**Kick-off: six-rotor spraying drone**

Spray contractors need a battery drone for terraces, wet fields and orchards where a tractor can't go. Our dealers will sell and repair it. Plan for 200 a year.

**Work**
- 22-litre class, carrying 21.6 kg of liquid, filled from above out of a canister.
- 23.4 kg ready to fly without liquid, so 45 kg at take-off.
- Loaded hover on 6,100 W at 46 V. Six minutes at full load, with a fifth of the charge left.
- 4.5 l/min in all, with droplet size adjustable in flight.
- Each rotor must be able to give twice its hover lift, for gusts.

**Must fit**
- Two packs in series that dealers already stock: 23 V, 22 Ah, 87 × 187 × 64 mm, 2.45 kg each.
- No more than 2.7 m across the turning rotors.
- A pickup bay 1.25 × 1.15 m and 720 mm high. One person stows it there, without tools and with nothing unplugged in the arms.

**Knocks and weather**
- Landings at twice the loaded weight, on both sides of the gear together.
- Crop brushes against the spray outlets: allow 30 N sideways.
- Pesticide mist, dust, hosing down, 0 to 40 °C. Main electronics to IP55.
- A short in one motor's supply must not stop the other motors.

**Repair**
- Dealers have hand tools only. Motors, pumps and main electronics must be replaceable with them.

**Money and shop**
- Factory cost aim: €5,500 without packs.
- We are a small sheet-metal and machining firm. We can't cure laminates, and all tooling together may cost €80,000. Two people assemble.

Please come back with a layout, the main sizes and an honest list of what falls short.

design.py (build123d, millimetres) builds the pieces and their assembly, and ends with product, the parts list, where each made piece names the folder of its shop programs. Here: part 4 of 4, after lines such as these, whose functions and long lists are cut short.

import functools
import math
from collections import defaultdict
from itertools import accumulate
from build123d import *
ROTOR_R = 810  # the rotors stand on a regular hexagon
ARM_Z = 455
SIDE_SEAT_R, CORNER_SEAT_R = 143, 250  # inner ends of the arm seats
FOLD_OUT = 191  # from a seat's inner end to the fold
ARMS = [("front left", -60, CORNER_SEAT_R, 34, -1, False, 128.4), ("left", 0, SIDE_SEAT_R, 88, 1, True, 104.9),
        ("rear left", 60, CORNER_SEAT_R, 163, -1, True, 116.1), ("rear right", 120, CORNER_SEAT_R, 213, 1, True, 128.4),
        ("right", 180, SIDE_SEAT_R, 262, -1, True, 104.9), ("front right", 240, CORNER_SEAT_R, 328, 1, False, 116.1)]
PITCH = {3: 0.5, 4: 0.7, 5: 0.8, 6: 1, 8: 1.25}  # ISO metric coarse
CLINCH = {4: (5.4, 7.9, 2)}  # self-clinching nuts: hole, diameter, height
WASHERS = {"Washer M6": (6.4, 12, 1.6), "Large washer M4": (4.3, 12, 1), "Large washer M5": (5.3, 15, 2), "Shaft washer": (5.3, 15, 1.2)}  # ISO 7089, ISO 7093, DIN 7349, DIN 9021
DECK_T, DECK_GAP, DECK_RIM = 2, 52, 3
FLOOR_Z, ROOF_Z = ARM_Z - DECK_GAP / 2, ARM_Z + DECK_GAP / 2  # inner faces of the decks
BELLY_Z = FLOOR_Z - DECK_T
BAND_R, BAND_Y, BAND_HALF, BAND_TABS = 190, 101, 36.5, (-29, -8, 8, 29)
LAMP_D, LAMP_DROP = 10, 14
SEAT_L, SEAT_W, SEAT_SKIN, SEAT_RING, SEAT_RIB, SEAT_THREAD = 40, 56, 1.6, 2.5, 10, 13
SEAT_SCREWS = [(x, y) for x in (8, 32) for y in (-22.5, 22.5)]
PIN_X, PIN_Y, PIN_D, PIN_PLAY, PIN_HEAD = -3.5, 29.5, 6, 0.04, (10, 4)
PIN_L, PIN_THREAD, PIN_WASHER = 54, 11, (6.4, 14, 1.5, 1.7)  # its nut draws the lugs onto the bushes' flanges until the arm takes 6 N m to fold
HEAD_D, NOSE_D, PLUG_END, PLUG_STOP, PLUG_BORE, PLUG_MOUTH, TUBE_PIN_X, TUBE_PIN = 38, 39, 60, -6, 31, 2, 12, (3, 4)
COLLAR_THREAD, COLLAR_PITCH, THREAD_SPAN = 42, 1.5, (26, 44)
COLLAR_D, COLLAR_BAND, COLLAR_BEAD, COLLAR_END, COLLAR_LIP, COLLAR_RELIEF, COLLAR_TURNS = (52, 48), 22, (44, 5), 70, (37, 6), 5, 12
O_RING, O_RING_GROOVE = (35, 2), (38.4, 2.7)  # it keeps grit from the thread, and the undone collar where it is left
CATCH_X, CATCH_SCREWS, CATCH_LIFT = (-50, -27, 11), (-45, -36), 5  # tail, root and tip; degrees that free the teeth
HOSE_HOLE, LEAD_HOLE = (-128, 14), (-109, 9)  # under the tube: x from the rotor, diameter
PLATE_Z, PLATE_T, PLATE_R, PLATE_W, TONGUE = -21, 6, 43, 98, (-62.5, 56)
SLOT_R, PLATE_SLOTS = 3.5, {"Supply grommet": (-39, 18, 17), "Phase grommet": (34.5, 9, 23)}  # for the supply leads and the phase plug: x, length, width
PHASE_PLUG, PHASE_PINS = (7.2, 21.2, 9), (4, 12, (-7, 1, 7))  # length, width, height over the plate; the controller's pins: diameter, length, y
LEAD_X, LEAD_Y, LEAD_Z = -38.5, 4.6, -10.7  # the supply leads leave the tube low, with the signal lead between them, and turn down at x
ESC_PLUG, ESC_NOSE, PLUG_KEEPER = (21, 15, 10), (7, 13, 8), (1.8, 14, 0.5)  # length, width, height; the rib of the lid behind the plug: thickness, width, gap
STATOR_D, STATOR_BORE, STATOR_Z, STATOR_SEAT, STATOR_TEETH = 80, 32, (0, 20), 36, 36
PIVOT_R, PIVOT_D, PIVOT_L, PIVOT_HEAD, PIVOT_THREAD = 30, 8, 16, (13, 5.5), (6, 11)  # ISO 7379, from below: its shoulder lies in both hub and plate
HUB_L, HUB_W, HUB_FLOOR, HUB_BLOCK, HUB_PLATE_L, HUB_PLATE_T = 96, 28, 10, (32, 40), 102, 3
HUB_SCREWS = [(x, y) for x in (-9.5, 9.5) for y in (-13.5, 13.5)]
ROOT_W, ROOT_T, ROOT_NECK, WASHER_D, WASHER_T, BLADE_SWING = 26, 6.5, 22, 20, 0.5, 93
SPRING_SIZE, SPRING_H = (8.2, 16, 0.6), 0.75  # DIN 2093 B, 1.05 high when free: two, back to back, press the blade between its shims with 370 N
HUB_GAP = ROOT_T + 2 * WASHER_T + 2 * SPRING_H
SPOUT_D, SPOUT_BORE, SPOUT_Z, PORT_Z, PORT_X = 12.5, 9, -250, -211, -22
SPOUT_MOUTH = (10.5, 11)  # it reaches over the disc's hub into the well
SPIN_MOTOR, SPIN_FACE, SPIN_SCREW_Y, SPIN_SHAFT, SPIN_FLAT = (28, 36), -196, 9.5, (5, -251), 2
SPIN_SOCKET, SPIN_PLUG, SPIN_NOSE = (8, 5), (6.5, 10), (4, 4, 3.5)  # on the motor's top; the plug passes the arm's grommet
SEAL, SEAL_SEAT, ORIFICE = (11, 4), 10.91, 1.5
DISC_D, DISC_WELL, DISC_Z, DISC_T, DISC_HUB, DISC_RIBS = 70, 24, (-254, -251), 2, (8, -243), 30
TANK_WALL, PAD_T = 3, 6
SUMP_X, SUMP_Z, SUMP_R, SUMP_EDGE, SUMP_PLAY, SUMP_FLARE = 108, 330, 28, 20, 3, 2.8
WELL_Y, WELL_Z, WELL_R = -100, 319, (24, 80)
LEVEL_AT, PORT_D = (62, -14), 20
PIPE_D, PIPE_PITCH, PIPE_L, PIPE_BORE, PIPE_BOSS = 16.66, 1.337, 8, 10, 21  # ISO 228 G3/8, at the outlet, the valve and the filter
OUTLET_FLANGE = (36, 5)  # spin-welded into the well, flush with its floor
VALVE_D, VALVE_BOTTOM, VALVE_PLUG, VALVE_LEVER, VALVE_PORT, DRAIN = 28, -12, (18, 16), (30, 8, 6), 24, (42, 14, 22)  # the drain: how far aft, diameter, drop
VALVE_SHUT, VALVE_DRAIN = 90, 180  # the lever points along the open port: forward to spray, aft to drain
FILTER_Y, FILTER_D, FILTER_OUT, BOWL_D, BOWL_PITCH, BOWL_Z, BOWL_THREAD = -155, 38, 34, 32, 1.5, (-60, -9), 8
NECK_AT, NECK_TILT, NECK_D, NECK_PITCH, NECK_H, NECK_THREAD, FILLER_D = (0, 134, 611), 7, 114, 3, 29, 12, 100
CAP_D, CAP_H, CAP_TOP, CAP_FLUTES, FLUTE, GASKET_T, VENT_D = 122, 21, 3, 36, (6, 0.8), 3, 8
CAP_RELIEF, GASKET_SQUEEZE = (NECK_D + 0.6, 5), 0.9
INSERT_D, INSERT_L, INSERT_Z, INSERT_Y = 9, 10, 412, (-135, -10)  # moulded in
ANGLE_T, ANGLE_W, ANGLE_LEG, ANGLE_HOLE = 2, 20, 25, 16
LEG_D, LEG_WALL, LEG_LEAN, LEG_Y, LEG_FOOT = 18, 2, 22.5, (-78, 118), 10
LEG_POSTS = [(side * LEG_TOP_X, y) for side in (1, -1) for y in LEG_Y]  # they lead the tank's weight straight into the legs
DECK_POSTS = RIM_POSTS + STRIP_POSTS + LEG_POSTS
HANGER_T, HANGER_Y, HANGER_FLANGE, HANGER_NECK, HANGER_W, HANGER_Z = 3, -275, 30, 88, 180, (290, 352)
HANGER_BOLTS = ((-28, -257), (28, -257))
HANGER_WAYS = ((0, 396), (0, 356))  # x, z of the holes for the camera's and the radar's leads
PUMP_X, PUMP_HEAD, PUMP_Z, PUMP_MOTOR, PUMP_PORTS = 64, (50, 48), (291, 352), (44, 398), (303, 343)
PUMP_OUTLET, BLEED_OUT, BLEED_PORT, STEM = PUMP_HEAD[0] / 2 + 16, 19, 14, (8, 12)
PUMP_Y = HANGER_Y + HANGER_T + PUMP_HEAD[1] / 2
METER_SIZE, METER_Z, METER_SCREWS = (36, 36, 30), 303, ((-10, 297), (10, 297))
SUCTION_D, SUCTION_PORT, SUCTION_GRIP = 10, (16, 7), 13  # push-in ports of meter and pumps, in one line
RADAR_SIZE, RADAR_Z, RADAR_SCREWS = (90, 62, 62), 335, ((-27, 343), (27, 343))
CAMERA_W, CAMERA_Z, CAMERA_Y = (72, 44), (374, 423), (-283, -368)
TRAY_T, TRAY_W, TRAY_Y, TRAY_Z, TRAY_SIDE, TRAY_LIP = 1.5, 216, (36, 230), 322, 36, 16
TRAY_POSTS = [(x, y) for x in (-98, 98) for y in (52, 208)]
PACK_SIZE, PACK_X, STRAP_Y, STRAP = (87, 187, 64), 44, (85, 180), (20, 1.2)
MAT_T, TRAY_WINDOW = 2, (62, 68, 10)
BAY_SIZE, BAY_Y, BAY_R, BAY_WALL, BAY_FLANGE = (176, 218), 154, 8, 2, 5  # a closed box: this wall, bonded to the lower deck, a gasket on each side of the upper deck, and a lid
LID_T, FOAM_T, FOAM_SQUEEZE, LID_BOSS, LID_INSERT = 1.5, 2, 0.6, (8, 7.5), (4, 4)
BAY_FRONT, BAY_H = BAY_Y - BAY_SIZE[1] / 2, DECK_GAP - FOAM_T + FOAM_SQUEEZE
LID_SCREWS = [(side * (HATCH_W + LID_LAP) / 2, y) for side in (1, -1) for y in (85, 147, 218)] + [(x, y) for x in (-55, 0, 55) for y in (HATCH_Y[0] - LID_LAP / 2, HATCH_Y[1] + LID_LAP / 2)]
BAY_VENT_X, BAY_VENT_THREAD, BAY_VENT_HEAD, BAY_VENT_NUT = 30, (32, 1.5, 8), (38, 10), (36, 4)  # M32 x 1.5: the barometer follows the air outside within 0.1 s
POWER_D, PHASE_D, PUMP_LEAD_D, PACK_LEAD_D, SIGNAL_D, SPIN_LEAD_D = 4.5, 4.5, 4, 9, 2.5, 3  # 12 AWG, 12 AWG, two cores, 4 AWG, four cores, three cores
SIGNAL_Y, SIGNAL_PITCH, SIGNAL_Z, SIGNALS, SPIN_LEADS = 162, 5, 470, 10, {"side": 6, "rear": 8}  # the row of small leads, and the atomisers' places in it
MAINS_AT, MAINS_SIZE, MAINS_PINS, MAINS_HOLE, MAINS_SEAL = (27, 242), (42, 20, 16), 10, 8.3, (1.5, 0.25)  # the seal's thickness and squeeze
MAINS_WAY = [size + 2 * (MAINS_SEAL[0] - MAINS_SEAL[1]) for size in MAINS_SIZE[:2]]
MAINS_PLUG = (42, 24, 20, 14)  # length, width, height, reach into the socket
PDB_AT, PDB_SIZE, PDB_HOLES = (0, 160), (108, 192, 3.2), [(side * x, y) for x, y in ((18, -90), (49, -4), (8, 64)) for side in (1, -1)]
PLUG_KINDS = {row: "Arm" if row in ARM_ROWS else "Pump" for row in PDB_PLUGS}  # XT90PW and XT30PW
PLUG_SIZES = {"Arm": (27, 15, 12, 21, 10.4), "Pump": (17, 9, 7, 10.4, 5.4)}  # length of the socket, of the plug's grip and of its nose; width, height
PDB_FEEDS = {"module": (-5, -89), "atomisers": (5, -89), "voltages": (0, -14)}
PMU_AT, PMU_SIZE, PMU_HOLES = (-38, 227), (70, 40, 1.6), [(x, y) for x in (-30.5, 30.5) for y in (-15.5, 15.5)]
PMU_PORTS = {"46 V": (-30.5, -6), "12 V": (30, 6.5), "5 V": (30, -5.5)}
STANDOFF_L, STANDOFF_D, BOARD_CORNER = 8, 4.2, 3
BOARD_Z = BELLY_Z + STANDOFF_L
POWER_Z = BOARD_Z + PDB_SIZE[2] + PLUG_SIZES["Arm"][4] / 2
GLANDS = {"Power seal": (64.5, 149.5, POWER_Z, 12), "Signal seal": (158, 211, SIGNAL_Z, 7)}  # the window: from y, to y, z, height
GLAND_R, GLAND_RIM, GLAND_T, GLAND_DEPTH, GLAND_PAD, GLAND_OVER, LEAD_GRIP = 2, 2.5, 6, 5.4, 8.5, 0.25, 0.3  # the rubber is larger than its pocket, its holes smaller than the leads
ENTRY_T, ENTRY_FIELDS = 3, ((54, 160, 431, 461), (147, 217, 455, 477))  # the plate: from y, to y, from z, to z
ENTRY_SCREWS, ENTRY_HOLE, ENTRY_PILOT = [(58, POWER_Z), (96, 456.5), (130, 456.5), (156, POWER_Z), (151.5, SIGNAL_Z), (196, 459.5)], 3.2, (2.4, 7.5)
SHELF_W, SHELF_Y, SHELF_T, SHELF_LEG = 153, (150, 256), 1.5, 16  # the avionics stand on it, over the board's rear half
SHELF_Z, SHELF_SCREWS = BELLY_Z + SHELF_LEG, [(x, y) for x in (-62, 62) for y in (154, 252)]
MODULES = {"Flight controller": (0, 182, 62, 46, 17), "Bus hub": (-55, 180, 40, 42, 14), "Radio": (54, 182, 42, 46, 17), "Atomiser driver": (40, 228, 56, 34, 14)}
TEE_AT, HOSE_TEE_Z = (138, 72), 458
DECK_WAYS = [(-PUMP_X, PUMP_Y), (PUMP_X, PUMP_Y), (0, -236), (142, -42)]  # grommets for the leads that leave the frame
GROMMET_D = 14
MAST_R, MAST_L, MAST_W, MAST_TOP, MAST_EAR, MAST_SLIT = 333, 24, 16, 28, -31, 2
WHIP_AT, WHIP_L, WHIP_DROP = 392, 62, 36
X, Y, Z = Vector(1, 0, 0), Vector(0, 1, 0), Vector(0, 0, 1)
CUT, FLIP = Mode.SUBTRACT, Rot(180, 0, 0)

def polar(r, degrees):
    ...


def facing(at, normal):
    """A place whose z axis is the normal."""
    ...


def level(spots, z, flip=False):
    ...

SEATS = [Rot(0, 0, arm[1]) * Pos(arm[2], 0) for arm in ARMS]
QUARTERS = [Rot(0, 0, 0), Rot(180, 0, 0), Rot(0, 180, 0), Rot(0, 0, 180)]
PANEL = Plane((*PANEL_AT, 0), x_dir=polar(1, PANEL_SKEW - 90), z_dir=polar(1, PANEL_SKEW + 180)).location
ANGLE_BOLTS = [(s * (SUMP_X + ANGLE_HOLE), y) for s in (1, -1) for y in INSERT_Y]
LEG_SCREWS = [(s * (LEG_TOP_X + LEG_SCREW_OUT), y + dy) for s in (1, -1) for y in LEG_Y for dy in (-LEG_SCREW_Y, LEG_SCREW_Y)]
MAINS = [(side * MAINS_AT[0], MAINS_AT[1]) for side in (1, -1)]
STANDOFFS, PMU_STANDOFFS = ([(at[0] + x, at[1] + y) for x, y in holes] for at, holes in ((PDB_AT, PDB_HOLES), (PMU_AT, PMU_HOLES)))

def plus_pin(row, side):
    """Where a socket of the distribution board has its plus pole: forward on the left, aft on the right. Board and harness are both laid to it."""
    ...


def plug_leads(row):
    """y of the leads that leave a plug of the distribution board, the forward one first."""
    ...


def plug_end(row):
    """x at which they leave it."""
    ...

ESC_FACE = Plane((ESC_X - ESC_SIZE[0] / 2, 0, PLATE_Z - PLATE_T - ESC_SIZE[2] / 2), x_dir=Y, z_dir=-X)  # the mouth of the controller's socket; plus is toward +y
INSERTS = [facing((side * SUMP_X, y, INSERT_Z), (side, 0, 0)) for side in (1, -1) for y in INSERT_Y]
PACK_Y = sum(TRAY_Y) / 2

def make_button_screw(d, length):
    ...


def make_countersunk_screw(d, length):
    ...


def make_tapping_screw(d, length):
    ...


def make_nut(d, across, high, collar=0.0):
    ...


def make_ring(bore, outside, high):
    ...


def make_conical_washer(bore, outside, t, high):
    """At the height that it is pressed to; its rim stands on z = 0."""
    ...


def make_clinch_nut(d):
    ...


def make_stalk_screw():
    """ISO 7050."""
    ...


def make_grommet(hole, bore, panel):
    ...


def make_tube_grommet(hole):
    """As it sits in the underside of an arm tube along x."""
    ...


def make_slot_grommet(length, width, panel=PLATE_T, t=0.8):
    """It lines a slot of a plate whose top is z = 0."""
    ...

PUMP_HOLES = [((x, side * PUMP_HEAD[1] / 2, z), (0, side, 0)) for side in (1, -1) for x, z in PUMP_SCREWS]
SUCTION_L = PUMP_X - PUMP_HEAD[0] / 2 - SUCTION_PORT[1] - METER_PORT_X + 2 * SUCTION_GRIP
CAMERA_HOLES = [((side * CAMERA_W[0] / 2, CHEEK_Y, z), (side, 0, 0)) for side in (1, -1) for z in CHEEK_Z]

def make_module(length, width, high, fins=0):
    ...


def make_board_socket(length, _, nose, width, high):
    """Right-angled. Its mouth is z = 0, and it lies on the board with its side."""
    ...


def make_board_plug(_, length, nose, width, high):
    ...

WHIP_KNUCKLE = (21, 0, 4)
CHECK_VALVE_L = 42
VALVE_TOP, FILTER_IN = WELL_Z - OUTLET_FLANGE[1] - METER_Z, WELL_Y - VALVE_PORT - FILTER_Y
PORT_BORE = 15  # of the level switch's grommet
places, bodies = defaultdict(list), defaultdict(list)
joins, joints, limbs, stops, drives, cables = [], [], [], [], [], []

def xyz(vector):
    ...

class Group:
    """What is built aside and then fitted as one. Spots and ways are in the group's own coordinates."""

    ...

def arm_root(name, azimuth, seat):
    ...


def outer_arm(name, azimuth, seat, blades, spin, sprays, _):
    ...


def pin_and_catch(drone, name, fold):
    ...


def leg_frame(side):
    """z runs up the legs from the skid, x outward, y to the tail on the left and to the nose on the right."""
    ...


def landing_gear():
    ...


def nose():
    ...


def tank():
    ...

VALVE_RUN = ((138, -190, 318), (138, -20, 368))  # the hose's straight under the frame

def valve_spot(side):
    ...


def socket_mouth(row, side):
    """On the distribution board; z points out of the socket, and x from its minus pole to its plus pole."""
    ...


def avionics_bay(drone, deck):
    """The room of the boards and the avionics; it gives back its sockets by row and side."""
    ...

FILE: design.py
def plug_in(drone, sockets):
    """Each plug goes through its entry plate and the wall's window; then the rubber halves are laid round the leads and clamped."""
    for (row, side), socket in sockets.items():
        drone.steer(f"{PLUG_KINDS[row]} plug", Pos(*PDB_AT, BOARD_Z) * socket_mouth(row, side), X * side * 52, Z * 60, join=(socket, "press"))
    for side in (1, -1):
        face = side * BAY_SIZE[0] / 2
        flat = lambda middle, t, z, way=1: Plane((middle - way * t / 2, 0, z), x_dir=Y, z_dir=X * way).location
        for piece, (_, _, z, _) in GLANDS.items():
            for way in (-1, 1):
                drone.put(piece, flat(face + side * (GLAND_T / 2 - GLAND_DEPTH), GLAND_T, z, way), way=X * side, travel=8)
        drone.put("Entry plate", flat(face + side * ENTRY_T / 2, ENTRY_T, FLOOR_Z), way=X * side, travel=5)
        drone.put("Tapping screw 2.9x9.5", *[facing((face + side * ENTRY_T, y, z), X * side) for y, z in ENTRY_SCREWS], travel=12)


def build():
    """The whole aircraft, in the order of assembly."""
    drone, top = Group("drone"), ROOF_Z + DECK_T
    seat_screws = [(p.X, p.Y) for p in ((seat * Pos(*at)).position for seat in SEATS for at in SEAT_SCREWS)]
    root_screws = [(p.X, p.Y) for p in ((seat * Pos(SEAT_L / 2, 0)).position for seat in SEATS)]
    deck = drone.put("Lower deck", Pos(0, 0, BELLY_Z))
    drone.put("Standoff", *level(STANDOFFS, BELLY_Z), way=-Z, join=(deck, "press"))
    drone.put("Shelf standoff", *level(SHELF_SCREWS, BELLY_Z), way=-Z, join=(deck, "press"))
    drone.put("Clinch nut M4", *level(ANGLE_BOLTS, FLOOR_Z), travel=10, join=(deck, "press"))
    drone.put("Deck grommet", *level(DECK_WAYS, FLOOR_Z), travel=10)
    drone.put("Socket seal", *level(MAINS, FLOOR_Z), travel=10)
    for name, azimuth, seat, *_ in ARMS:
        drone.fit(arm_root(name, azimuth, seat), Z, 30)
    drone.put("Deck post", *level(DECK_POSTS, FLOOR_Z))
    drone.put("Screw M4x10", *level(seat_screws + DECK_POSTS, BELLY_Z, True))
    drone.put("Screw M4x12", *level(root_screws, BELLY_Z, True))
    tees = [TEE_AT, (-TEE_AT[0], TEE_AT[1])]
    drone.put("Hose tee", *level(tees, FLOOR_Z))
    drone.put("Bulkhead nut", *level(tees, BELLY_Z, True))
    drone.fit(landing_gear(), -Z, 30)
    drone.put("Screw M5x10", *level(LEG_SCREWS, FLOOR_Z))
    drone.fit(nose(), -Z, 30)
    drone.bolt("Screw M4x12", "Lock nut M4", DECK_T + HANGER_T, *level(HANGER_BOLTS, BELLY_Z - HANGER_T, True))
    drone.put("Tray post", *level(TRAY_POSTS, TRAY_Z + TRAY_T), way=-Z)
    drone.put("Screw M4x10", *level(TRAY_POSTS, FLOOR_Z))
    cradle = Group("battery tray", Pos(0, 0, TRAY_Z))
    tray = cradle.put("Battery tray", Location())
    cradle.put("Battery mat", Pos(0, 0, TRAY_T), join=(tray, "glue"))
    drone.fit(cradle, -Z, 45)
    drone.put("Screw M4x10", *level(TRAY_POSTS, TRAY_Z, True))
    sockets, propellers = avionics_bay(drone, deck), []

    # The arms go on, resting on stands, and are wired and plumbed while the frame is open from above and from the sides
    for row in ARMS:
        arm, fold, prop = outer_arm(*row)
        drone.fit(arm, arm.way(X), 40)
        pin_and_catch(drone, row[0], fold)
        propellers.append(prop)
    plug_in(drone, sockets)

    ends = [Rot(0, 0, turn) * Pos(BAND_Y, 0, ARM_Z) for turn in (-90, 90)]
    drone.put("End band", *ends, travel=60)
    drone.put("Status lamp", *[end * facing((BAND_R, 0, -LAMP_DROP), X) for end in ends], travel=15)
    drone.put("Side panel", *[Pos(0, 0, ARM_Z) * quarter * PANEL for quarter in QUARTERS], way=Z, travel=60)
    drone.put("Bay gasket", Pos(0, 0, FLOOR_Z + BAY_H))
    roof = drone.put("Upper deck", Pos(0, 0, ROOF_Z), travel=70)
    drone.put("Screw M4x10", *level(seat_screws + DECK_POSTS, top))
    drone.put("Screw M4x12", *level(root_screws, top))
    drone.put("Bay gasket", Pos(0, 0, top))
    drone.put("Bay lid", Pos(0, 0, top + FOAM_T - FOAM_SQUEEZE))
    drone.put("Screw M3x10", *level(LID_SCREWS, top + FOAM_T - FOAM_SQUEEZE + LID_T))
    drone.put("Tank pad", *level(LEG_POSTS, top), join=(roof, "glue"))
    drone.fit(tank(), Z, 260)
    drone.put("Tank bracket", *[Pos(side * (SUMP_X + 2 * ANGLE_T), y, BELLY_Z) * Rot(0, 0, 90 + 90 * side) * FLIP for side in (1, -1) for y in INSERT_Y], travel=20)
    for washer, screw, spots in (("Large washer M4", "Screw M4x8", level(ANGLE_BOLTS, BELLY_Z - ANGLE_T, True)), ("Large washer M5", "Screw M5x10", [spot * Pos(0, 0, ANGLE_T) for spot in INSERTS])):
        drone.put(washer, *spots, travel=5)
        drone.put(screw, *[spot * Pos(0, 0, WASHERS[washer][2]) for spot in spots], travel=12)
    drone.put("Check valve", valve_spot(1), way=X, travel=20)  # it hangs in its hose, which the push-in ends grip
    drone.put("Check valve", valve_spot(-1), way=-X, travel=20)

    for prop in propellers:
        drone.fit(prop, Z, 20)
        hub = Group(prop.name, prop.at, prop.body)
        hub.put("Screw M4x30", *level(HUB_SCREWS, HUB_FLOOR + HUB_GAP + HUB_PLATE_T))
        drone.steps += hub.steps

    packs = [drone.copy("Battery", Pos(x, PACK_Y, TRAY_Z + TRAY_T + MAT_T)) for x in (PACK_X, -PACK_X)]
    drone.steps += [{"put": [pack], "path": [[0, 0, TRAY_LIP], [0, TRAY_Y[1], 0]]} for pack in packs]  # over the rear lip
    for strap in drone.put("Battery strap", *level([(0, y) for y in STRAP_Y], TRAY_Z), in_place="threaded", join=(tray, "tie")):  # closed by hook and loop
        joins.extend([strap, pack, "tie"] for pack in packs)
    for k, spot in enumerate(level(MAINS, BOARD_Z - MAINS_SIZE[2]), 1):
        drone.put("Battery plug", spot, way=-Z, travel=20, join=(f"Battery socket-{k}", "snap"))
    return drone.steps


def stowed(name):
    """An arm ready to fold: its collar undone, its blades laid back along it."""
    _, azimuth, _, blades, *_ = next(row for row in ARMS if row[0] == name)
    return {f"{name} collar": 360 * COLLAR_TURNS, f"{name} rotor": azimuth + 86 - blades, f"{name} blade 1": 90, f"{name} blade 2": -90}


def fold_ranges():
    """Each arm folds toward the next one, which has to make way first."""
    for k, (row, following) in enumerate(zip(ARMS, ARMS[1:] + ARMS[:1]), 1):
        joint, collar = (next(j for j in joints if j["name"] == f"{row[0]} {part}") for part in ("arm", "collar"))
        joint.update(range=[0, row[6]], after={**stowed(row[0]), **stowed(following[0]), f"{following[0]} arm": 80}, holds_by=[f"Hinge bush-{2 * k}", f"Fold socket-{k}"])
        collar.update(after={f"{row[0]} catch": CATCH_LIFT}, holds_by=[f"Collar catch-{k}", f"Lock collar-{k}"])
        meets = next(c for c in bodies[joint["name"]] if ("side arm tube" if row[2] == SIDE_SEAT_R else "pod shell") in c.lower())
        stops.append({"joint": joint["name"], "at": row[6], "between": [meets, f"Fold socket-{ARMS.index(following) + 1}"]})
        stops.append({"joint": joint["name"], "at": 0, "between": [f"Fold plug-{k}", f"Fold socket-{k}"]})


# Supply: 46 V from the two packs in series (550 A), by 4 AWG leads and keyed, latching anti-spark plugs (pulling one stops every drive) straight into the distribution board: 144 A in loaded hover, 450 A in a burst.
#   Six speed controllers, 24 A each in loaded hover and 73 A in a burst: a 100 A fuse that breaks 3000 A, an XT90 plug and two 12 AWG leads each, so that a short costs one rotor only;
#     a signal lead from the flight controller, by which each reports its current; one keyed plug for all three in the pod; another for the stator's three 12 AWG phase leads.
#   Two pumps with their own drivers, 2 A each: a 5 A fuse, an XT30 plug and one lead, and a signal lead from the flight controller.
#   The atomiser driver, 5 A: a 10 A fuse and one lead; from it a three-core lead to a plug on each atomiser motor.
#   The power module, 1.5 A: a 3 A fuse and one lead.
#   A signal lead from the board, by which the flight controller reads each pack's voltage.
# 12 V, 3 A from the power module: the bus hub, and by it radar, flow meter and lamps; the radio, and by it the whip antenna and the camera, whose video it sends.
# 5 V, 3 A from the power module: the flight controller, and by it the level switch and the satellite antenna, which holds the only compass, high on the mast and away from the supply.
# Liquid: three-way valve (spray, shut, drain), filter, 12 mm hose, flow meter, 10 mm tubes, pumps, bleed valves, check valves, bulkhead tees, 6 mm hoses through the four spraying arms, a drip valve and an orifice at each atomiser.
def cable(d, finish, *corners):
    """A lead through its corners, rounded to a little over three diameters. A corner is a point on the frame, (body, point), or on a curve (body, point, direction)."""
    corners = [corner if isinstance(tuple(corner)[0], str) else ("frame", corner) for corner in corners]
    points, through = [Vector(corner[1]) for corner in corners], []
    ways = [(b - a).normalized() for a, b in zip(points, points[1:])]
    for (owner, _, *way), p, a, b in zip(corners, points, [ways[0], *ways], [*ways, ways[-1]]):
        lead = 0 if way else 3.3 * d * math.tan(math.radians(a.get_angle(b)) / 2)
        through += [[owner, xyz(p - a * lead), xyz(a)], [owner, xyz(p + b * lead), xyz(b)]] if lead > 0.2 else [[owner, xyz(p), xyz(way[0] if way else a)]]
    cables.append({"d": d, "finish": finish, "through": through})


# Folding draws up to 74 mm out of the bundle. It lies in a loose helix on each side of the fold, which holds 85 mm and more over the straight way.
ROOT_COIL, ARM_COIL, COIL_EASE = (8, 168, 2), (15, -175, 2.5), 22  # from, to, turns: in the root tube from its seat; in the arm from the fold to the rotor
# radius and angle of each line where it enters an arm, seen from outside on the left
LANES = {"supply": ((11, -109), (11, -71)), "signal": (11.5, -17), "atomiser": (11.5, 17), "hose": (10, 90)}
POWER_LANES = {"front": (113.5, 118.5), "side": (123.5, 128.5), "rear": (111, 106)}  # x of the leads between the decks
LANE_Z, OVER_Z, HOP_Z, FEED_LEAD_Z = 473.5, 474.5, 478.5, 464  # of the small leads between the decks; in the bay, twice over their row and once under it
PORT_OUT = {"Flight controller": 26, "Bus hub": 68, "Radio": 68}  # x of the modules' rows of sockets


def top_of(module, dx=0, dy=0):
    x, y, _, _, high = MODULES[module]
    return x + dx, y + dy, SHELF_Z + SHELF_T + high


def leaving(module, side, k, port=None, z=SIGNAL_Z):
    """A small lead from a module's lid to its place in the gland, and on to where it turns. port: if it doesn't start in line with that place."""
    row = SIGNAL_Y + SIGNAL_PITCH * k
    x, y = port or (side * PORT_OUT[module], row)
    inside = [(side * 52, row, z), (side * 74, row, SIGNAL_Z)] if port else []
    return [(x, y, top_of(module)[2]), (x, y, z), *inside, (side * (100 + 3 * k if k < 7 else 100), row, SIGNAL_Z)]


def forward(side, k, *ends):
    """The same lead's lane along the sump, as far as y = ends."""
    x, z = (112 + 3 * k, LANE_Z) if k < 3 else (113 + 4 * (k - 3), LANE_Z - 3)
    return [(side * (100 + 3 * k), 100, z), *((side * x, y, z) for y in (55, *ends))]


def arm_cables(name, azimuth, seat, _, __, sprays, ___):
    line, body = Pos(0, 0, ARM_Z) * Rot(0, 0, azimuth), f"{name} arm"
    side, row = (1 if "left" in name else -1), (name.split()[0] if " " in name else "side")
    at = lambda r, y, z: (line * Pos(r, side * y, z)).position
    pod = lambda x, y, z: (body, at(ROTOR_R + x, y, z))

    def coil(owner, start, end, turns, radius, angle):
        length, steps = end - start, round(10 * turns)
        rate = 360 * turns / (length - COIL_EASE)
        turned_by = lambda s: rate * (s - COIL_EASE / 2 + (max(COIL_EASE - s, 0) ** 2 - max(s + COIL_EASE - length, 0) ** 2) / (2 * COIL_EASE))
        on = lambda s: at(start + s, *polar(radius, angle + turned_by(s)))
        return [(owner, on(s), (on(s + 0.01) - on(s - 0.01)).normalized()) for s in (length * k / steps for k in range(steps + 1))]

    def through_arm(x, lane):
        """From where the line turns toward the arm, at x, to the pod's end of the arm tube."""
        y, z = polar(*lane)
        turn = at(side * (x + y * math.sin(math.radians(azimuth))) / math.cos(math.radians(azimuth)), y, z)
        return [turn, *coil("frame", seat + ROOT_COIL[0], seat + ROOT_COIL[1], ROOT_COIL[2], *lane), *coil(body, seat + FOLD_OUT + ARM_COIL[0], ROTOR_R + ARM_COIL[1], ARM_COIL[2], *lane)]

    def to_controller(lane, y, start, end):
        """It dips from its lane, between start and end, to the bush and the guard."""
        return [pod(start, *polar(lane[0], lane[1] + 180)), pod(end, y, LEAD_Z), pod(LEAD_X, y, LEAD_Z), pod(LEAD_X, y, ESC_FACE.origin.Z + ESC_PLUG[2] / 2)]

    for y, x, lane, pole in zip(plug_leads(row), POWER_LANES[row], LANES["supply"], (1, -1)):
        plus = math.isclose(y, PDB_AT[1] + plus_pin(row, side)[1])
        out = [(95, y), (x, y - 11)] if row == "side" else [(x, y)]  # clear of the post over the rear leg
        cable(POWER_D, "red rubber" if plus else "black rubber", *((side * u, v, POWER_Z) for u, v in ((plug_end(row), y), *out)), *through_arm(x, lane), *to_controller(lane, pole * LEAD_Y, -98, -68))
    k, x, between = {"front": (4, 117, forward(side, 4, -100)), "side": (5, 127, [(side * 115, 110, LANE_Z), (side * 123, 75, 451), (side * 127, 50, 451)]), "rear": (7, 103.5, [])}[row]
    cable(SIGNAL_D, "white plastic", *leaving("Flight controller", side, k), *between, *through_arm(x, LANES["signal"]), *to_controller(LANES["signal"], 0, -108, -84))
    for y in PHASE_PINS[2]:
        cable(PHASE_D, "black rubber", *[pod(PLATE_SLOTS["Phase grommet"][0], side * y, z) for z in (PLATE_Z + PHASE_PLUG[2], STATOR_Z[0] - 4)])
    if not sprays:
        return
    x, between = (131.5, [(side * 118, 112, LANE_Z), (side * 127, 77, 451), (side * 131.5, 36, 451)]) if row == "side" else (108, [])
    port = top_of("Atomiser driver", side * 12 - 10 - 6 * (row == "side"), -13 + 4 * (row == "rear"))
    cable(SPIN_LEAD_D, "black rubber", *leaving("Atomiser driver", side, SPIN_LEADS[row], port[:2], OVER_Z), *between, *through_arm(x, LANES["atomiser"]),
          pod(-129, *polar(LANES["atomiser"][0], LANES["atomiser"][1] + 180)), pod(LEAD_HOLE[0] - 4, 0, 2), pod(LEAD_HOLE[0] + 3, 0, -34), pod(-84, 0, -54), pod(-56, 0, -62), pod(-22, 3.5, -73), pod(0, 0, -100),
          pod(0, 0, SPIN_FACE + SPIN_MOTOR[1] + SPIN_SOCKET[1] + SPIN_PLUG[1]))
    way, high = (-1 if row == "side" else 1), ARM_Z + LANES["hose"][0]
    start = (side * TEE_AT[0], TEE_AT[1] + way * 15, HOSE_TEE_Z)
    x, bends = (121, (49, 28)) if row == "side" else (114, (130, 165))
    cable(6, "clear", start, (start[0], bends[0], HOSE_TEE_Z), (side * x, bends[1], high - 2), *through_arm(x, LANES["hose"]), pod(-168, 0, -LANES["hose"][0]), pod(HOSE_HOLE[0] - 7, 0, 4), pod(HOSE_HOLE[0] + 9, 0, -44),
          pod(-97, 0, -66), pod(-62, 0, -75), pod(-9, 0, -80), pod(-16, 0, -118), pod(PORT_X - 13, 0, -180), pod(PORT_X - 13, 0, PORT_Z + 21))


def wire():
    for row in ARMS:
        arm_cables(*row)
    for side in (1, -1):
        for pole, finish in ((1, "red rubber"), (-1, "black rubber")):
            x, high, turn = side * MAINS_AT[0] + pole * MAINS_PINS, BOARD_Z - MAINS_SIZE[2] - MAINS_PLUG[2] / 2, MAINS_AT[1] + MAINS_PLUG[1] / 2 + 30
            cable(PACK_LEAD_D, finish, (x, PACK_Y + PACK_SIZE[1] / 2, high - 60), (x, turn, high - 60), (x, turn, high), (x, MAINS_AT[1] + MAINS_PLUG[1] / 2, high))
        (y,), start, low = plug_leads("pump"), plug_end("pump"), BOARD_Z + PDB_SIZE[2] + PLUG_SIZES["Pump"][4] / 2
        cable(PUMP_LEAD_D, "black rubber", (side * start, y, low), (side * (start + 5), y, low), (side * 75, y, POWER_Z), (side * 105, y, POWER_Z), (side * 113, 20, 454), (side * 113, -168, 454), (side * 88, -222, 454),
              (side * PUMP_X, PUMP_Y + 1, 454), (side * PUMP_X, PUMP_Y + 1, PUMP_MOTOR[1]))
        way = (side * (PUMP_X - 2), PUMP_Y - 2)
        cable(SIGNAL_D, "white plastic", *leaving("Flight controller", side, 3), *forward(side, 3, -130), (side * 113, -168, 460), (side * 91, -222, 460), (*way, 460), (*way, PUMP_MOTOR[1]))
        valve, outlet = valve_spot(side), (side * (PUMP_X + PUMP_OUTLET + BLEED_OUT), PUMP_Y + BLEED_PORT, PUMP_PORTS[1])
        low, rise = ((side * x, y, z) for x, y, z in VALVE_RUN)
        cable(6, "white plastic", outlet, Vector(outlet) + Y * 13, low, valve.position)
        cable(6, "white plastic", (valve * Pos(0, 0, CHECK_VALVE_L)).position, rise, (side * TEE_AT[0], TEE_AT[1], 372), (side * TEE_AT[0], TEE_AT[1], FLOOR_Z - 17))
    cable(12, "white plastic", (0, FILTER_Y - FILTER_OUT, METER_Z), (0, HANGER_Y + HANGER_T + METER_SIZE[1] + 12, METER_Z))

    def hop(d, a, b, *over, z=HOP_Z):
        cable(d, "black rubber", a, *((*at[:2], z) for at in (a, *over, b)), b)

    pmu = {name: (PMU_AT[0] + x, PMU_AT[1] + y, SHELF_Z + STANDOFF_L + PMU_SIZE[2]) for name, (x, y) in PMU_PORTS.items()}
    feed = {name: (PDB_AT[0] + x, PDB_AT[1] + y, BOARD_Z + PDB_SIZE[2]) for name, (x, y) in PDB_FEEDS.items()}
    hop(3, feed["module"], pmu["46 V"], (-33, 146), (-33, 204), z=FEED_LEAD_Z)
    cable(3.5, "black rubber", feed["atomisers"], *((*at, FEED_LEAD_Z) for at in (feed["atomisers"][:2], (33, 146), (33, 198), (26, 212))), (26, 221, 472), (26, 238, 472), top_of("Atomiser driver", -14, 10))
    hop(SIGNAL_D, feed["voltages"], top_of("Flight controller", 0, -12), z=SIGNAL_Z)
    hop(SIGNAL_D, pmu["5 V"], top_of("Flight controller", -8, 2))
    hop(SIGNAL_D, pmu["12 V"], top_of("Bus hub", 6, -8))
    hop(SIGNAL_D, top_of("Bus hub", 14, -18), top_of("Radio", -4, -20))
    hop(SIGNAL_D, top_of("Flight controller", -14, -14), top_of("Bus hub", 14, -12))
    hop(SIGNAL_D, top_of("Flight controller", 14, -15), top_of("Radio", -12, -15))
    hop(SIGNAL_D, top_of("Flight controller", 2, 4), top_of("Atomiser driver", -24, 12))
    way, lamp, low = DECK_WAYS[2][1], BAND_Y + BAND_R - 12, ARM_Z - LAMP_DROP
    for module, side, k, x, y, tail in (("Radio", 1, 0, 3, way, [(3, way, HANGER_WAYS[0][1]), (0, CAMERA_Y[0], HANGER_WAYS[0][1])]),
                                        ("Bus hub", -1, 0, 0, way + 2, [(0, way + 2, HANGER_WAYS[1][1]), (0, HANGER_Y, HANGER_WAYS[1][1])]),
                                        ("Bus hub", -1, 1, -3, way - 1, [(-3, way - 1, 348), (-3, PUMP_Y - 6, 333), (-3, PUMP_Y - 6, METER_Z + METER_SIZE[2] / 2)]),
                                        ("Bus hub", -1, 2, -40, way - 4, [(0, -256, low), (0, -lamp, low)])):
        cable(SIGNAL_D, "black rubber", *leaving(module, side, k), *forward(side, k, -168 - k), (side * (74 + 2 * k), y, LANE_Z), (x, y, LANE_Z), *tail)
    behind = BAY_Y + BAY_SIZE[1] / 2 + SIGNAL_D
    row, port = SIGNAL_Y + SIGNAL_PITCH * (SIGNALS - 1), top_of("Bus hub", -1, -8)
    cable(SIGNAL_D, "black rubber", port, (*port[:2], HOP_Z), (port[0], row, HOP_Z), (-76, row, SIGNAL_Z), (-99, row, SIGNAL_Z), (-95, 255, SIGNAL_Z), (-84, behind, SIGNAL_Z), (0, behind, low), (0, lamp, low))
    x, y = DECK_WAYS[3]
    cable(SIGNAL_D, "black rubber", *leaving("Flight controller", 1, 2), *forward(1, 2, y + 2), (x - 1, y + 2, LANE_Z), (x - 1, y + 2, 412), (116, y + 2, 398), (116, y + 2, 306), (*LEVEL_AT, 306), (*LEVEL_AT, SUMP_Z - 12))
    knuckle = (leg_frame(1) * Pos(0, LEG_Y[0] + 6, WHIP_AT) * Pos(*WHIP_KNUCKLE)).position
    cable(SIGNAL_D, "black rubber", *leaving("Radio", 1, 1), *forward(1, 1, y - 2), (x + 1, y - 2, LANE_Z), (x + 1, y - 2, 405), (knuckle.X, y - 14, knuckle.Z), knuckle)
    mast = lambda r, y, z: (Pos(0, 0, ARM_Z) * Rot(0, 0, 60) * Pos(r, y, z)).position
    cable(SIGNAL_D, "black rubber", *leaving("Flight controller", 1, 9, (18, 201)), mast(240, 11, 20.5), mast(298, 11, 20.5), mast(MAST_R - 18, 0, MAST_TOP + 5), mast(MAST_R - 8, 0, MAST_TOP + 5))


def thread(d, start, end, male=False, pitch=None):
    return {"male": male, "d": d, "pitch": pitch or PITCH[d], "from": xyz(start), "to": xyz(end)}


def tapped_holes(holes, depth, d=3):
    return [thread(d, at, Vector(at) - Vector(way) * depth) for at, way in holes]


def pipe(start, way, male=False):
    return thread(PIPE_D, start, start + way * PIPE_L, male, PIPE_PITCH)


def made(name, material, finish, **words):
    return {name: {"folder": name.lower().replace(" ", "_"), "material": material, "finish": finish, **words}}


def bought(name, sold_as, material, finish, grams, **words):
    return {name: {"bought": sold_as, "material": material, "finish": finish, "grams": grams, **words}}


SCREWS = [(3, 5), (3, 6), (3, 8), (3, 10), (3, 12), (3, 14), (3, 25), (3, 30), (4, 6), (4, 8), (4, 10), (4, 12), (4, 16), (4, 30), (5, 10)]
ALU, SHEET, NYLON = "aluminium 6061-T6", "aluminium 5052-H32", "PA6-GF30"
BLACK, CARBON, MATT, YELLOW, AMBER = "#1c1c1e anodised aluminium", "#38383a anodised aluminium", "#202022 plastic", "#f3dc0c plastic", "#f0b400 plastic"
VALVE, FILTER = "three-way L-port valve G3/8 with drain spout, friction-held lever, FKM seals", "line filter G3/8 to 12 mm hose, screw-off bowl, 50-mesh stainless screen, FKM seal"
STAINLESS = {"material": "stainless steel 304", "finish": "stainless steel"}

def pieces():
    listed = [
        *(made(name, ALU, BLACK) for name in ("Upper deck", "Lower deck", "Deck post", "Tray post", "Arm seat", "Root tube", "Antenna clamp", "Fold socket", "Motor mount",
                                              "Motor base", "Motor bell", "Propeller hub", "Hub plate", "Stalk plate", "Leg socket")),
        *(made(name, SHEET, BLACK) for name in ("End band", "Side panel", "Tank bracket", "Pump bracket", "Bay lid", "Entry plate")),
        *(made(name, ALU, CARBON) for name in ("Side arm tube", "Corner arm tube")),
        *(made(name, ALU, BLACK) for name in ("Leg", "Skid", "Brace")),
        *(made(name, NYLON, MATT) for name in ("Atomiser stalk", "Atomiser shroud", "Skid tee", "Accessory tee", "Brace clamp", "Brace end", "Lead guard")),
        *(made(name, "rubber EPDM", "black rubber") for name in ("Skid cap", "Tank pad", "Battery mat", "Power seal", "Signal seal", "Lead bush")),
        *(made(name, "foam", "black rubber") for name in ("Front sleeve", "Rear sleeve", "Cap gasket", "Bay gasket")),  # closed-cell EPDM
        made("Bay wall", "PA12", MATT), made("Avionics shelf", SHEET, "aluminium"), made("Collar catch", "stainless spring steel 301", "stainless steel", flexible=True),
        made("Fold plug", ALU, BLACK, threads=[thread(COLLAR_THREAD, X * THREAD_SPAN[0], X * THREAD_SPAN[1], True, COLLAR_PITCH)]),
        made("Lock collar", ALU, BLACK, threads=[thread(COLLAR_THREAD, X * THREAD_SPAN[0], X * THREAD_SPAN[1], False, COLLAR_PITCH)]),
        made("Hinge pin", "stainless steel 303", "stainless steel", threads=[thread(PIN_D, Z * -PIN_L, Z * (PIN_THREAD - PIN_L), True)]), made("Motor shaft", "stainless steel 303", "stainless steel"),
        made("Pod shell", "ASA", MATT), made("Front pod shell", "ASA", YELLOW, folder="pod_shell"),
        made("Pod lid", "ASA", MATT), made("Front pod lid", "ASA", YELLOW, folder="pod_lid"),
        made("Feed body", ALU, "aluminium"), made("Battery tray", SHEET, "aluminium"), made("Camera cheek", ALU, "#a81e1e anodised aluminium"),
        made("Spray disc", "acetal (POM)", MATT),
        made("Tank", "HDPE", YELLOW), made("Filler neck", "HDPE", YELLOW, threads=[thread(NECK_D, Z * NECK_H, Z * (NECK_H - NECK_THREAD), True, NECK_PITCH)]),
        made("Filler cap", "PP", "#c8161c plastic", threads=[thread(NECK_D, Z * -CAP_RELIEF[1], Z * (CAP_TOP - CAP_H + 1), False, NECK_PITCH)]),
        made("Distribution board", "FR4", "green"), made("Power module", "FR4", "green"),
        *({f"Screw M{d}x{length}": {"bought": f"ISO7380 M{d}x{length}", **STAINLESS}} for d, length in SCREWS),
        *({name: {"bought": size, **STAINLESS}} for name, size in (
            ("Countersunk screw M4x12", "ISO10642 M4x12"), ("Tapping screw 2.9x9.5", "TAPPING 2.9x9.5"), ("Tapping screw 3.5x38", "TAPPING 3.5x38"), ("Tapping screw 3.5x45", "TAPPING 3.5x45"), ("Washer M6", "ISO7089 M6"),
            *((f"Lock nut M{d}", f"ISO10511 M{d}") for d in (3, 4, 6)), ("Bulkhead nut", "ISO4035 M12x1"), ("Clinch nut M4", "CLINCH M4"),
            ("Standoff", f"STANDOFF M3x{STANDOFF_L}"), ("Shelf standoff", f"STANDOFF M3x{SHELF_LEG}"))),
        {"Bearing outer ring": {"bought": "BEARING 6901"}, "Bearing inner ring": {"bought": "BEARING 6901"}, "Collar ring": {"bought": "ORING {}x{}".format(*O_RING)}},
        {"Lid insert": {"bought": f"INSERT M3x{LID_INSERT[1]}", "material": "brass", "finish": "brass"}},
        *(bought(name, f"balanced folding propeller blade, {way}, carbon laminate, steel-bushed 8 mm eye, 780 mm propeller, 5000 rpm", "carbon fibre laminate", "#2e2e30 plastic", 55)
          for name, way in (("Anticlockwise blade", "anticlockwise"), ("Clockwise blade", "clockwise"))),
        bought("Tapping screw 2.9x13", "countersunk tapping screw 2.9 x 13, ISO 7050", "stainless steel 304", "stainless steel", 0.6, threads=[thread(2.9, Z * -1.5, Z * -13, True, -1.1)]),
        bought("Large washer M4", "large washer ISO 7093 M4, 4.3 x 12 x 1", "stainless steel 304", "stainless steel", 0.8),
        bought("Large washer M5", "thick washer DIN 7349 M5, 5.3 x 15 x 2", "stainless steel 304", "stainless steel", 2.4),
        bought("Hinge washer", "conical spring washer DIN 6796 M6, 6.4 x 14 x 1.5", "stainless spring steel 301", "stainless steel", 1.4),
        bought("Disc spring", "disc spring DIN 2093 B, 16 x 8.2 x 0.6", "stainless spring steel 301", "stainless steel", 0.7, flexible=True),
        bought("Tube liner", "flanged cable bush for 30 mm tube, bore 27", "PA6", MATT, 1.6),
        bought("Bay vent", "screw-in vent M32 x 1.5 with oil-repellent ePTFE membrane and seal, IP67, 16 l/min at 12 mbar", "PC", MATT, 13,
               threads=[thread(BAY_VENT_THREAD[0], Z * 0, Z * -BAY_VENT_THREAD[2], True, BAY_VENT_THREAD[1])]),
        bought("Vent nut", "gland lock nut M32 x 1.5, nickel-plated", "brass", "nickel", 10, threads=[thread(BAY_VENT_THREAD[0], Z * 0, Z * BAY_VENT_NUT[1], False, BAY_VENT_THREAD[1])]),
        bought("Socket seal", "panel seal of the battery socket, 2 mm panel", "rubber EPDM", "black rubber", 1.2),
        bought("Suction tube", f"polyurethane tube 10 x 8, cut to {SUCTION_L:g}", "TPU", "white plastic", 1.1),
        bought("Shaft washer", "large washer DIN9021 M5, 5.3 x 15 x 1.2", "stainless steel 304", "stainless steel", 1.5),
        bought("Spring pin", "slotted spring pin 3 x 4, ISO 8752", "stainless spring steel 301", "stainless steel", 0.14),
        bought("Blade washer", "shim ring 8 x 20 x 0.5, stainless steel", "stainless steel 304", "stainless steel", 1),
        bought("Wave washer", "wave spring washer 12 x 18 x 0.2, for 12 mm shaft, 25 N", "stainless spring steel 301", "stainless steel", 0.2, flexible=True),
        bought("Pivot screw", "shoulder screw 8 x 16, M6, ISO 7379, A4-80", "stainless steel 316", "stainless steel", 13.5, threads=[thread(PIVOT_THREAD[0], Z * -2.6, Z * -PIVOT_THREAD[1], True)]),
        bought("Hinge bush", "flanged plain bush 6 x 8 x 8, flange 12, solid bronze", "phosphor bronze", "bronze", 2),
        bought("Deck grommet", "rubber grommet for a 14 mm hole, 14 x 10, 2 mm panel", "rubber", "black rubber", 1.1),
        bought("Hose grommet", "thin rubber grommet for a 14 mm hole, 14 x 12, 1 mm panel", "rubber", "black rubber", 0.4),
        bought("Lead grommet", "thin rubber grommet for a 9 mm hole, 9 x 7, 1 mm panel", "rubber", "black rubber", 0.2),
        *(bought(name, f"rubber edge grommet for a slot of {length} x {width}, {PLATE_T} mm panel", "rubber", "black rubber", 0.6) for name, (_, length, width) in PLATE_SLOTS.items()),
        bought("Bracket grommet", "rubber grommet for a 14 mm hole, 14 x 10, 3 mm panel", "rubber", "black rubber", 1.2),
        bought("Tank grommet", "rubber grommet for a 20 mm hole, 20 x 15, 3 mm panel, FKM", "rubber FKM", "black rubber", 3),
        bought("Shaft seal", "rotary lip seal 5 x 11 x 4, PTFE, 20000 rpm", "PTFE", "black rubber", 0.8),
        bought("Push-in elbow", "push-in elbow M5, 6 mm tube, swivelling, with check valve 0.3 bar and 1.5 mm orifice, FKM seal", "pbt", "white plastic", 6.7, threads=[thread(5, Z * 0, Z * -4, True)]),
        bought("Tank insert", "blind knurled insert M5 x 10 for rotation moulding", "brass", "brass", 4, threads=[thread(5, Z * 0, Z * (1 - INSERT_L))]),
        bought("Stator", "frameless brushless outrunner motor 8120, 36 slots, 42 magnets N42SH, 110 KV, 46 V, 45 A", "electrical steel and copper", "copper", 330),
        bought("Magnet ring", "frameless brushless outrunner motor 8120, 36 slots, 42 magnets N42SH, 110 KV, 46 V, 45 A", "steel and neodymium", "#1c1c1e paint", 180),
        bought("Speed controller", "potted field-oriented speed controller with heat sink and current sensor, 12 to 14 cells, 100 A, three 4 mm phase pins", "aluminium", BLACK, 110),
        bought("Atomiser motor", "sealed brushless motor 2836, 48 V 50 W, 280 KV", "aluminium", BLACK, 55,
               threads=tapped_holes([((0, y, 0), -Z) for y in (-SPIN_SCREW_Y, SPIN_SCREW_Y)], 8)),
        bought("Atomiser rotor", "sealed brushless motor 2836, 48 V 50 W, 280 KV", "stainless steel 316", "stainless steel", 30,
               threads=tapped_holes([((0, 0, SPIN_SHAFT[1] - SPIN_FACE), -Z)], 7)),
        bought("Pump body", "brushless motor with driver and diaphragm pump head, 48 V 60 W, 3 l/min", "PP-GF30", MATT, 230, threads=tapped_holes(PUMP_HOLES, 8)),
        bought("Pump rotor", "brushless motor with driver and diaphragm pump head, 48 V 60 W, 3 l/min", "stainless steel 316", "stainless steel", 70),
        bought("Flow meter", "twin turbine flow meter, 0.3 to 6 l/min", "acetal (POM)", MATT, 45, threads=tapped_holes([((x, 0, z), -Y) for x, z in METER_SCREWS], 8)),
        bought("Radar", "obstacle and ground radar, 24 GHz, 12 V 3 W", "PC", MATT, 130, threads=tapped_holes([((x, 0, z), Y) for x, z in RADAR_SCREWS], 8)),
        bought("Camera", "pilot's camera with lamp, 12 V 4 W", "PC", "#303032 plastic", 90, threads=tapped_holes(CAMERA_HOLES, 7)),
        bought("Flight controller", "flight controller with gyroscopes, accelerometers and barometer, 5 V 3 W", "aluminium", "dark grey paint", 85),
        bought("Bus hub", "CAN bus hub, 12 V 1 W", "ABS", MATT, 25), bought("Radio", "control and video radio with camera input, 2.4 GHz, 12 V 4 W", "aluminium", BLACK, 50),
        bought("Atomiser driver", "four-channel brushless driver, 48 V 4 x 3 A", "aluminium", BLACK, 35),
        bought("Satellite antenna", "helical GNSS antenna with receiver and compass, CAN, 5 V 1 W, on an M8 stud", "ASA", MATT, 40, threads=[thread(8, Z * 0, Z * -8, True)]),
        bought("Whip antenna", "2.4 GHz whip antenna with a clip for 18 mm tube", "PA6", MATT, 14),
        bought("Status lamp", "LED lamp potted in a grommet for a 10 mm hole, 12 V 0.3 W", "silicone", "grey plastic", 3),
        bought("Motor fuse", "surface-mounted board fuse 100 A, 60 V DC, breaks 3000 A", "PA6-GF30 V0", "white plastic", 4),
        bought("Arm socket", "XT90PW board socket, 90 A", "PA6", AMBER, 10), bought("Arm plug", "XT90 cable plug, 90 A", "PA6", AMBER, 8),
        bought("Pump socket", "XT30PW board socket, 15 A", "PA6", AMBER, 2), bought("Pump plug", "XT30 cable plug, 15 A", "PA6", AMBER, 1),
        bought("Controller plug", "sealed, keyed right-angle cable plug, two 5 mm poles for 90 A and four signal pins", "PA6", AMBER, 9),
        bought("Phase plug", "sealed, keyed cable plug, three 4 mm poles, 45 A, 80 A in bursts", "PA6", AMBER, 6),
        bought("Atomiser plug", "sealed, keyed cable plug, three poles, 60 V 4 A", "PA6", MATT, 1),
        bought("Battery socket", "keyed anti-spark board socket, closed at the back, two 8 mm poles, 300 A, 500 A for 60 s", "PA6-GF30 V0", MATT, 28),
        bought("Battery plug", "keyed, latching anti-spark cable plug, two 8 mm poles, 300 A, 500 A for 60 s", "PA6-GF30 V0", AMBER, 40),
        bought("Battery", "lithium polymer pack, 6 cells, 23 V 22 Ah 25C, with protection board and thermistor", "lithium pouch cells", "#b9bbbd plastic", 2450),
        bought("Battery strap", "hook-and-loop strap 20 x 560", "fabric", "black fabric", 12, flexible=True),
        bought("Hose tee", "push-in bulkhead tee M12 x 1, 6 mm tube", "pbt", MATT, 12, threads=[thread(12, Z * 0, Z * -17, True, 1)]),
        bought("Check valve", "push-in check valve, 6 mm tube, FKM seal, opens at 0.3 bar", "acetal (POM)", MATT, 8),
        bought("Bleed valve", "plug-in air bleed valve, 8 mm stem, 6 mm tube, FKM seal", "acetal (POM)", MATT, 10),
        bought("Tank outlet", "spin-weld tank fitting G3/8 for a 20 mm hole", "HDPE", "white plastic", 4, threads=[pipe(Z * OUTLET_FLANGE[1], -Z)]),
        bought("Tank valve", VALVE, "PP-GF30", MATT, 32, threads=[pipe(Z * VALVE_TOP, Z, True), pipe(Y * -VALVE_PORT, Y)]), bought("Valve plug", VALVE, "acetal (POM)", MATT, 8),
        bought("Filter head", FILTER, "PP-GF30", MATT, 32, threads=[pipe(Y * FILTER_IN, Y, True), thread(BOWL_D, Z * (BOWL_Z[1] - BOWL_THREAD), Z * BOWL_Z[1], False, BOWL_PITCH)]),
        bought("Filter bowl", FILTER, "PP", MATT, 20, threads=[thread(BOWL_D, Z * (BOWL_Z[1] - BOWL_THREAD), Z * BOWL_Z[1], True, BOWL_PITCH)]),
        bought("Level switch", "push-through float level switch, reed contact, sealed plug", "PP", MATT, 10),
        bought("Cap vent", "barbed rubber breather valve for an 8 mm hole, FKM", "rubber FKM", "#c8161c plastic", 1.4),
    ]
    return {name: entry for group in listed for name, entry in group.items()}


def shapes():
    """Each piece once: those with a function of their own name, then the standard parts and the units that come in sizes."""
    own = {name: globals().get("make_" + name.lower().replace("front pod", "pod").replace(" ", "_").replace("-", "_")) for name in places}
    return {name: make() for name, make in own.items() if make} | {
        **{f"Screw M{d}x{length}": make_button_screw(d, length) for d, length in SCREWS},
        **{name: make_ring(*size) for name, size in WASHERS.items()}, **{f"Clinch nut M{d}": make_clinch_nut(d) for d in CLINCH},
        "Countersunk screw M4x12": make_countersunk_screw(4, 12), "Tapping screw 2.9x13": make_stalk_screw(), "Tapping screw 3.5x38": make_tapping_screw(3.5, 38),
        "Tapping screw 3.5x45": make_tapping_screw(3.5, 45), "Lock nut M3": make_nut(3, 5.5, 2.4, 1.6), "Lock nut M4": make_nut(4, 7, 3.2, 1.8), "Lock nut M6": make_nut(6, 10, 5.2, 1.8),
        "Bulkhead nut": make_nut(12, 18, 6), "Blade washer": make_ring(PIVOT_D + 0.1, WASHER_D, WASHER_T),
        "Disc spring": make_conical_washer(*SPRING_SIZE, SPRING_H), "Hinge washer": make_conical_washer(*PIN_WASHER), "Spring pin": make_ring(1.8, TUBE_PIN[0] + 0.08, TUBE_PIN[1]),
        "Standoff": make_ring(3, STANDOFF_D, STANDOFF_L), "Shelf standoff": make_ring(3, STANDOFF_D, SHELF_LEG), "Shaft seal": make_ring(SPIN_SHAFT[0], *SEAL),
        "Suction tube": make_ring(SUCTION_D - 2, SUCTION_D + 0.04, SUCTION_L), "Socket seal": make_slot_grommet(*MAINS_WAY, DECK_T, MAINS_SEAL[0]),
        "Tapping screw 2.9x9.5": make_tapping_screw(2.9, 9.5), "Vent nut": make_nut(BAY_VENT_THREAD[0], *BAY_VENT_NUT),
        "Deck grommet": make_grommet(GROMMET_D, 10, DECK_T), "Bracket grommet": make_grommet(GROMMET_D, 10, HANGER_T), "Tank grommet": make_grommet(PORT_D, PORT_BORE, TANK_WALL),
        "Hose grommet": make_tube_grommet(HOSE_HOLE[1]), "Lead grommet": make_tube_grommet(LEAD_HOLE[1]),
        **{name: make_slot_grommet(*slot[1:]) for name, slot in PLATE_SLOTS.items()},
        **{f"{kind} {half}": make(*size) for kind, size in PLUG_SIZES.items() for half, make in (("socket", make_board_socket), ("plug", make_board_plug))},
        **{name: make_module(*row[2:], fins={"Flight controller": 8, "Radio": 4}.get(name, 0)) for name, row in MODULES.items()}}


def flows():
    """From the tank through valve and filter, and to the drain; through each atomiser, from the mouth of its elbow to the ring-shaped gap round the disc's hub."""
    outlets = (((0, FILTER_Y - FILTER_OUT + 2, METER_Z), 0), ((0, WELL_Y + DRAIN[0], METER_Z - DRAIN[2] + 2), VALVE_DRAIN))
    return [*({"of": "water", "bar": 0.5, "in": [0, WELL_Y, WELL_Z], "out": list(out), "open": {"tank valve": angle}, "shut": {"tank valve": VALVE_SHUT}, "bore": 5} for out, angle in outlets),
            *({"of": "water", "bar": 0.5, "in": xyz((at * Pos(PORT_X - 13, 0, PORT_Z + 19)).position), "out": xyz((at * Pos((SPOUT_MOUTH[0] + DISC_HUB[0]) / 4, 0, SPOUT_Z + 1)).position), "bore": 1}
              for at in places["Feed body"])]


def show():
    working = {f"{row[0]} rotor": 1440 * row[4] for row in ARMS} | {d["joint"]: 2880 for d in drives if "rotor" not in d["joint"]}
    ready = {joint: value + working.get(joint, 0) for row in ARMS for joint, value in stowed(row[0]).items()}
    lifted, released = ({limb["name"]: angle for limb in limbs} for angle in (CATCH_LIFT, 0))
    return [{"move": working, "seconds": 3.5, "steady": True}, {"move": lifted, "seconds": 0.3}, {"move": ready, "seconds": 1},
            {"move": {f"{row[0]} arm": 100 for row in ARMS} | released, "seconds": 1.5}]


if __name__ == "__main__":
    order = build()
    fold_ranges()
    wire()
    shape = shapes()

    def copies(piece):
        return [spot * shape[piece] for spot in places[piece]]

    assembly = Compound(children=[
        *copies("Lower deck"),  # Lower deck
        *copies("Standoff"),  # Standoff
        *copies("Shelf standoff"),  # Shelf standoff
        *copies("Clinch nut M4"),  # Clinch nut M4
        *copies("Deck grommet"),  # Deck grommet
        *copies("Socket seal"),  # Socket seal
        *copies("Arm seat"),  # Arm seat
        *copies("Root tube"),  # Root tube
        *copies("Fold socket"),  # Fold socket
        *copies("Tube liner"),  # Tube liner
        *copies("Screw M4x6"),  # Screw M4x6
        *copies("Antenna clamp"),  # Antenna clamp
        *copies("Screw M4x16"),  # Screw M4x16
        *copies("Satellite antenna"),  # Satellite antenna
        *copies("Deck post"),  # Deck post
        *copies("Screw M4x10"),  # Screw M4x10
        *copies("Screw M4x12"),  # Screw M4x12
        *copies("Hose tee"),  # Hose tee
        *copies("Bulkhead nut"),  # Bulkhead nut
        *copies("Skid"),  # Skid
        *copies("Skid tee"),  # Skid tee
        *copies("Screw M3x30"),  # Screw M3x30
        *copies("Lock nut M3"),  # Lock nut M3
        *copies("Front sleeve"),  # Front sleeve
        *copies("Skid cap"),  # Skid cap
        *copies("Rear sleeve"),  # Rear sleeve
        *copies("Leg"),  # Leg
        *copies("Brace clamp"),  # Brace clamp
        *copies("Accessory tee"),  # Accessory tee
        *copies("Whip antenna"),  # Whip antenna
        *copies("Leg socket"),  # Leg socket
        *copies("Screw M3x25"),  # Screw M3x25
        *copies("Brace"),  # Brace
        *copies("Brace end"),  # Brace end
        *copies("Screw M3x14"),  # Screw M3x14
        *copies("Screw M5x10"),  # Screw M5x10
        *copies("Pump bracket"),  # Pump bracket
        *copies("Bracket grommet"),  # Bracket grommet
        *copies("Camera cheek"),  # Camera cheek
        *copies("Screw M3x8"),  # Screw M3x8
        *copies("Camera"),  # Camera
        *copies("Screw M3x12"),  # Screw M3x12
        *copies("Radar"),  # Radar
        *copies("Flow meter"),  # Flow meter
        *copies("Suction tube"),  # Suction tube
        *copies("Pump body"),  # Pump body
        *copies("Pump rotor"),  # Pump rotor
        *copies("Bleed valve"),  # Bleed valve
        *copies("Lock nut M4"),  # Lock nut M4
        *copies("Tray post"),  # Tray post
        *copies("Battery tray"),  # Battery tray
        *copies("Battery mat"),  # Battery mat
        *copies("Bay wall"),  # Bay wall
        *copies("Lid insert"),  # Lid insert
        *copies("Bay vent"),  # Bay vent
        *copies("Vent nut"),  # Vent nut
        *copies("Distribution board"),  # Distribution board
        *copies("Arm socket"),  # Arm socket
        *copies("Pump socket"),  # Pump socket
        *copies("Motor fuse"),  # Motor fuse
        *copies("Battery socket"),  # Battery socket
        *copies("Avionics shelf"),  # Avionics shelf
        *copies("Power module"),  # Power module
        *copies("Screw M3x6"),  # Screw M3x6
        *copies("Flight controller"),  # Flight controller
        *copies("Bus hub"),  # Bus hub
        *copies("Radio"),  # Radio
        *copies("Atomiser driver"),  # Atomiser driver
        *copies("Fold plug"),  # Fold plug
        *copies("Hinge bush"),  # Hinge bush
        *copies("Corner arm tube"),  # Corner arm tube
        *copies("Spring pin"),  # Spring pin
        *copies("Lock collar"),  # Lock collar
        *copies("Collar ring"),  # Collar ring
        *copies("Lead bush"),  # Lead bush
        *copies("Motor mount"),  # Motor mount
        *copies("Supply grommet"),  # Supply grommet
        *copies("Phase grommet"),  # Phase grommet
        *copies("Lead guard"),  # Lead guard
        *copies("Phase plug"),  # Phase plug
        *copies("Motor base"),  # Motor base
        *copies("Bearing outer ring"),  # Bearing outer ring
        *copies("Bearing inner ring"),  # Bearing inner ring
        *copies("Stator"),  # Stator
        *copies("Wave washer"),  # Wave washer
        *copies("Motor bell"),  # Motor bell
        *copies("Motor shaft"),  # Motor shaft
        *copies("Magnet ring"),  # Magnet ring
        *copies("Shaft washer"),  # Shaft washer
        *copies("Countersunk screw M4x12"),  # Countersunk screw M4x12
        *copies("Speed controller"),  # Speed controller
        *copies("Controller plug"),  # Controller plug
        *copies("Front pod shell"),  # Front pod shell
        *copies("Front pod lid"),  # Front pod lid
        *copies("Tapping screw 3.5x38"),  # Tapping screw 3.5x38
        *copies("Propeller hub"),  # Propeller hub
        *copies("Pivot screw"),  # Pivot screw
        *copies("Blade washer"),  # Blade washer
        *copies("Clockwise blade"),  # Clockwise blade
        *copies("Disc spring"),  # Disc spring
        *copies("Hub plate"),  # Hub plate
        *copies("Washer M6"),  # Washer M6
        *copies("Lock nut M6"),  # Lock nut M6
        *copies("Hinge pin"),  # Hinge pin
        *copies("Hinge washer"),  # Hinge washer
        *copies("Collar catch"),  # Collar catch
        *copies("Screw M3x5"),  # Screw M3x5
        *copies("Side arm tube"),  # Side arm tube
        *copies("Hose grommet"),  # Hose grommet
        *copies("Lead grommet"),  # Lead grommet
        *copies("Pod shell"),  # Pod shell
        *copies("Pod lid"),  # Pod lid
        *copies("Stalk plate"),  # Stalk plate
        *copies("Atomiser stalk"),  # Atomiser stalk
        *copies("Tapping screw 2.9x13"),  # Tapping screw 2.9x13
        *copies("Feed body"),  # Feed body
        *copies("Shaft seal"),  # Shaft seal
        *copies("Push-in elbow"),  # Push-in elbow
        *copies("Atomiser motor"),  # Atomiser motor
        *copies("Atomiser rotor"),  # Atomiser rotor
        *copies("Atomiser plug"),  # Atomiser plug
        *copies("Atomiser shroud"),  # Atomiser shroud
        *copies("Spray disc"),  # Spray disc
        *copies("Tapping screw 3.5x45"),  # Tapping screw 3.5x45
        *copies("Anticlockwise blade"),  # Anticlockwise blade
        *copies("Arm plug"),  # Arm plug
        *copies("Pump plug"),  # Pump plug
        *copies("Power seal"),  # Power seal
        *copies("Signal seal"),  # Signal seal
        *copies("Entry plate"),  # Entry plate
        *copies("Tapping screw 2.9x9.5"),  # Tapping screw 2.9x9.5
        *copies("End band"),  # End band
        *copies("Status lamp"),  # Status lamp
        *copies("Side panel"),  # Side panel
        *copies("Bay gasket"),  # Bay gasket
        *copies("Upper deck"),  # Upper deck
        *copies("Bay lid"),  # Bay lid
        *copies("Screw M3x10"),  # Screw M3x10
        *copies("Tank pad"),  # Tank pad
        *copies("Tank"),  # Tank
        *copies("Tank insert"),  # Tank insert
        *copies("Tank grommet"),  # Tank grommet
        *copies("Level switch"),  # Level switch
        *copies("Tank outlet"),  # Tank outlet
        *copies("Tank valve"),  # Tank valve
        *copies("Valve plug"),  # Valve plug
        *copies("Filter head"),  # Filter head
        *copies("Filter bowl"),  # Filter bowl
        *copies("Filler neck"),  # Filler neck
        *copies("Filler cap"),  # Filler cap
        *copies("Cap gasket"),  # Cap gasket
        *copies("Cap vent"),  # Cap vent
        *copies("Tank bracket"),  # Tank bracket
        *copies("Large washer M4"),  # Large washer M4
        *copies("Screw M4x8"),  # Screw M4x8
        *copies("Large washer M5"),  # Large washer M5
        *copies("Check valve"),  # Check valve
        *copies("Screw M4x30"),  # Screw M4x30
        *copies("Battery"),  # Battery
        *copies("Battery strap"),  # Battery strap
        *copies("Battery plug"),  # Battery plug
    ])

    product = {
        "name": "Six-rotor spraying drone, 22-litre class",
        "yearly": 200,
        "pieces": pieces(),
        "bodies": dict(bodies),
        "joins": joins,
        "joints": joints,
        "stops": stops,
        "limbs": limbs,
        "drives": drives,
        "cables": cables,
        "order": order,
        "show": show(),
        "balances": True,
        "tools": [{"on": "Tank-1", "at": [0, -40, 490], "payload_kg": 21.6}],
        "carries": [{"on": ["Tank-1"], "newtons": 212}],
        "spec": {"grams": 23400, "volts": 46, "watts": 6100, "flows": flows()},
    }
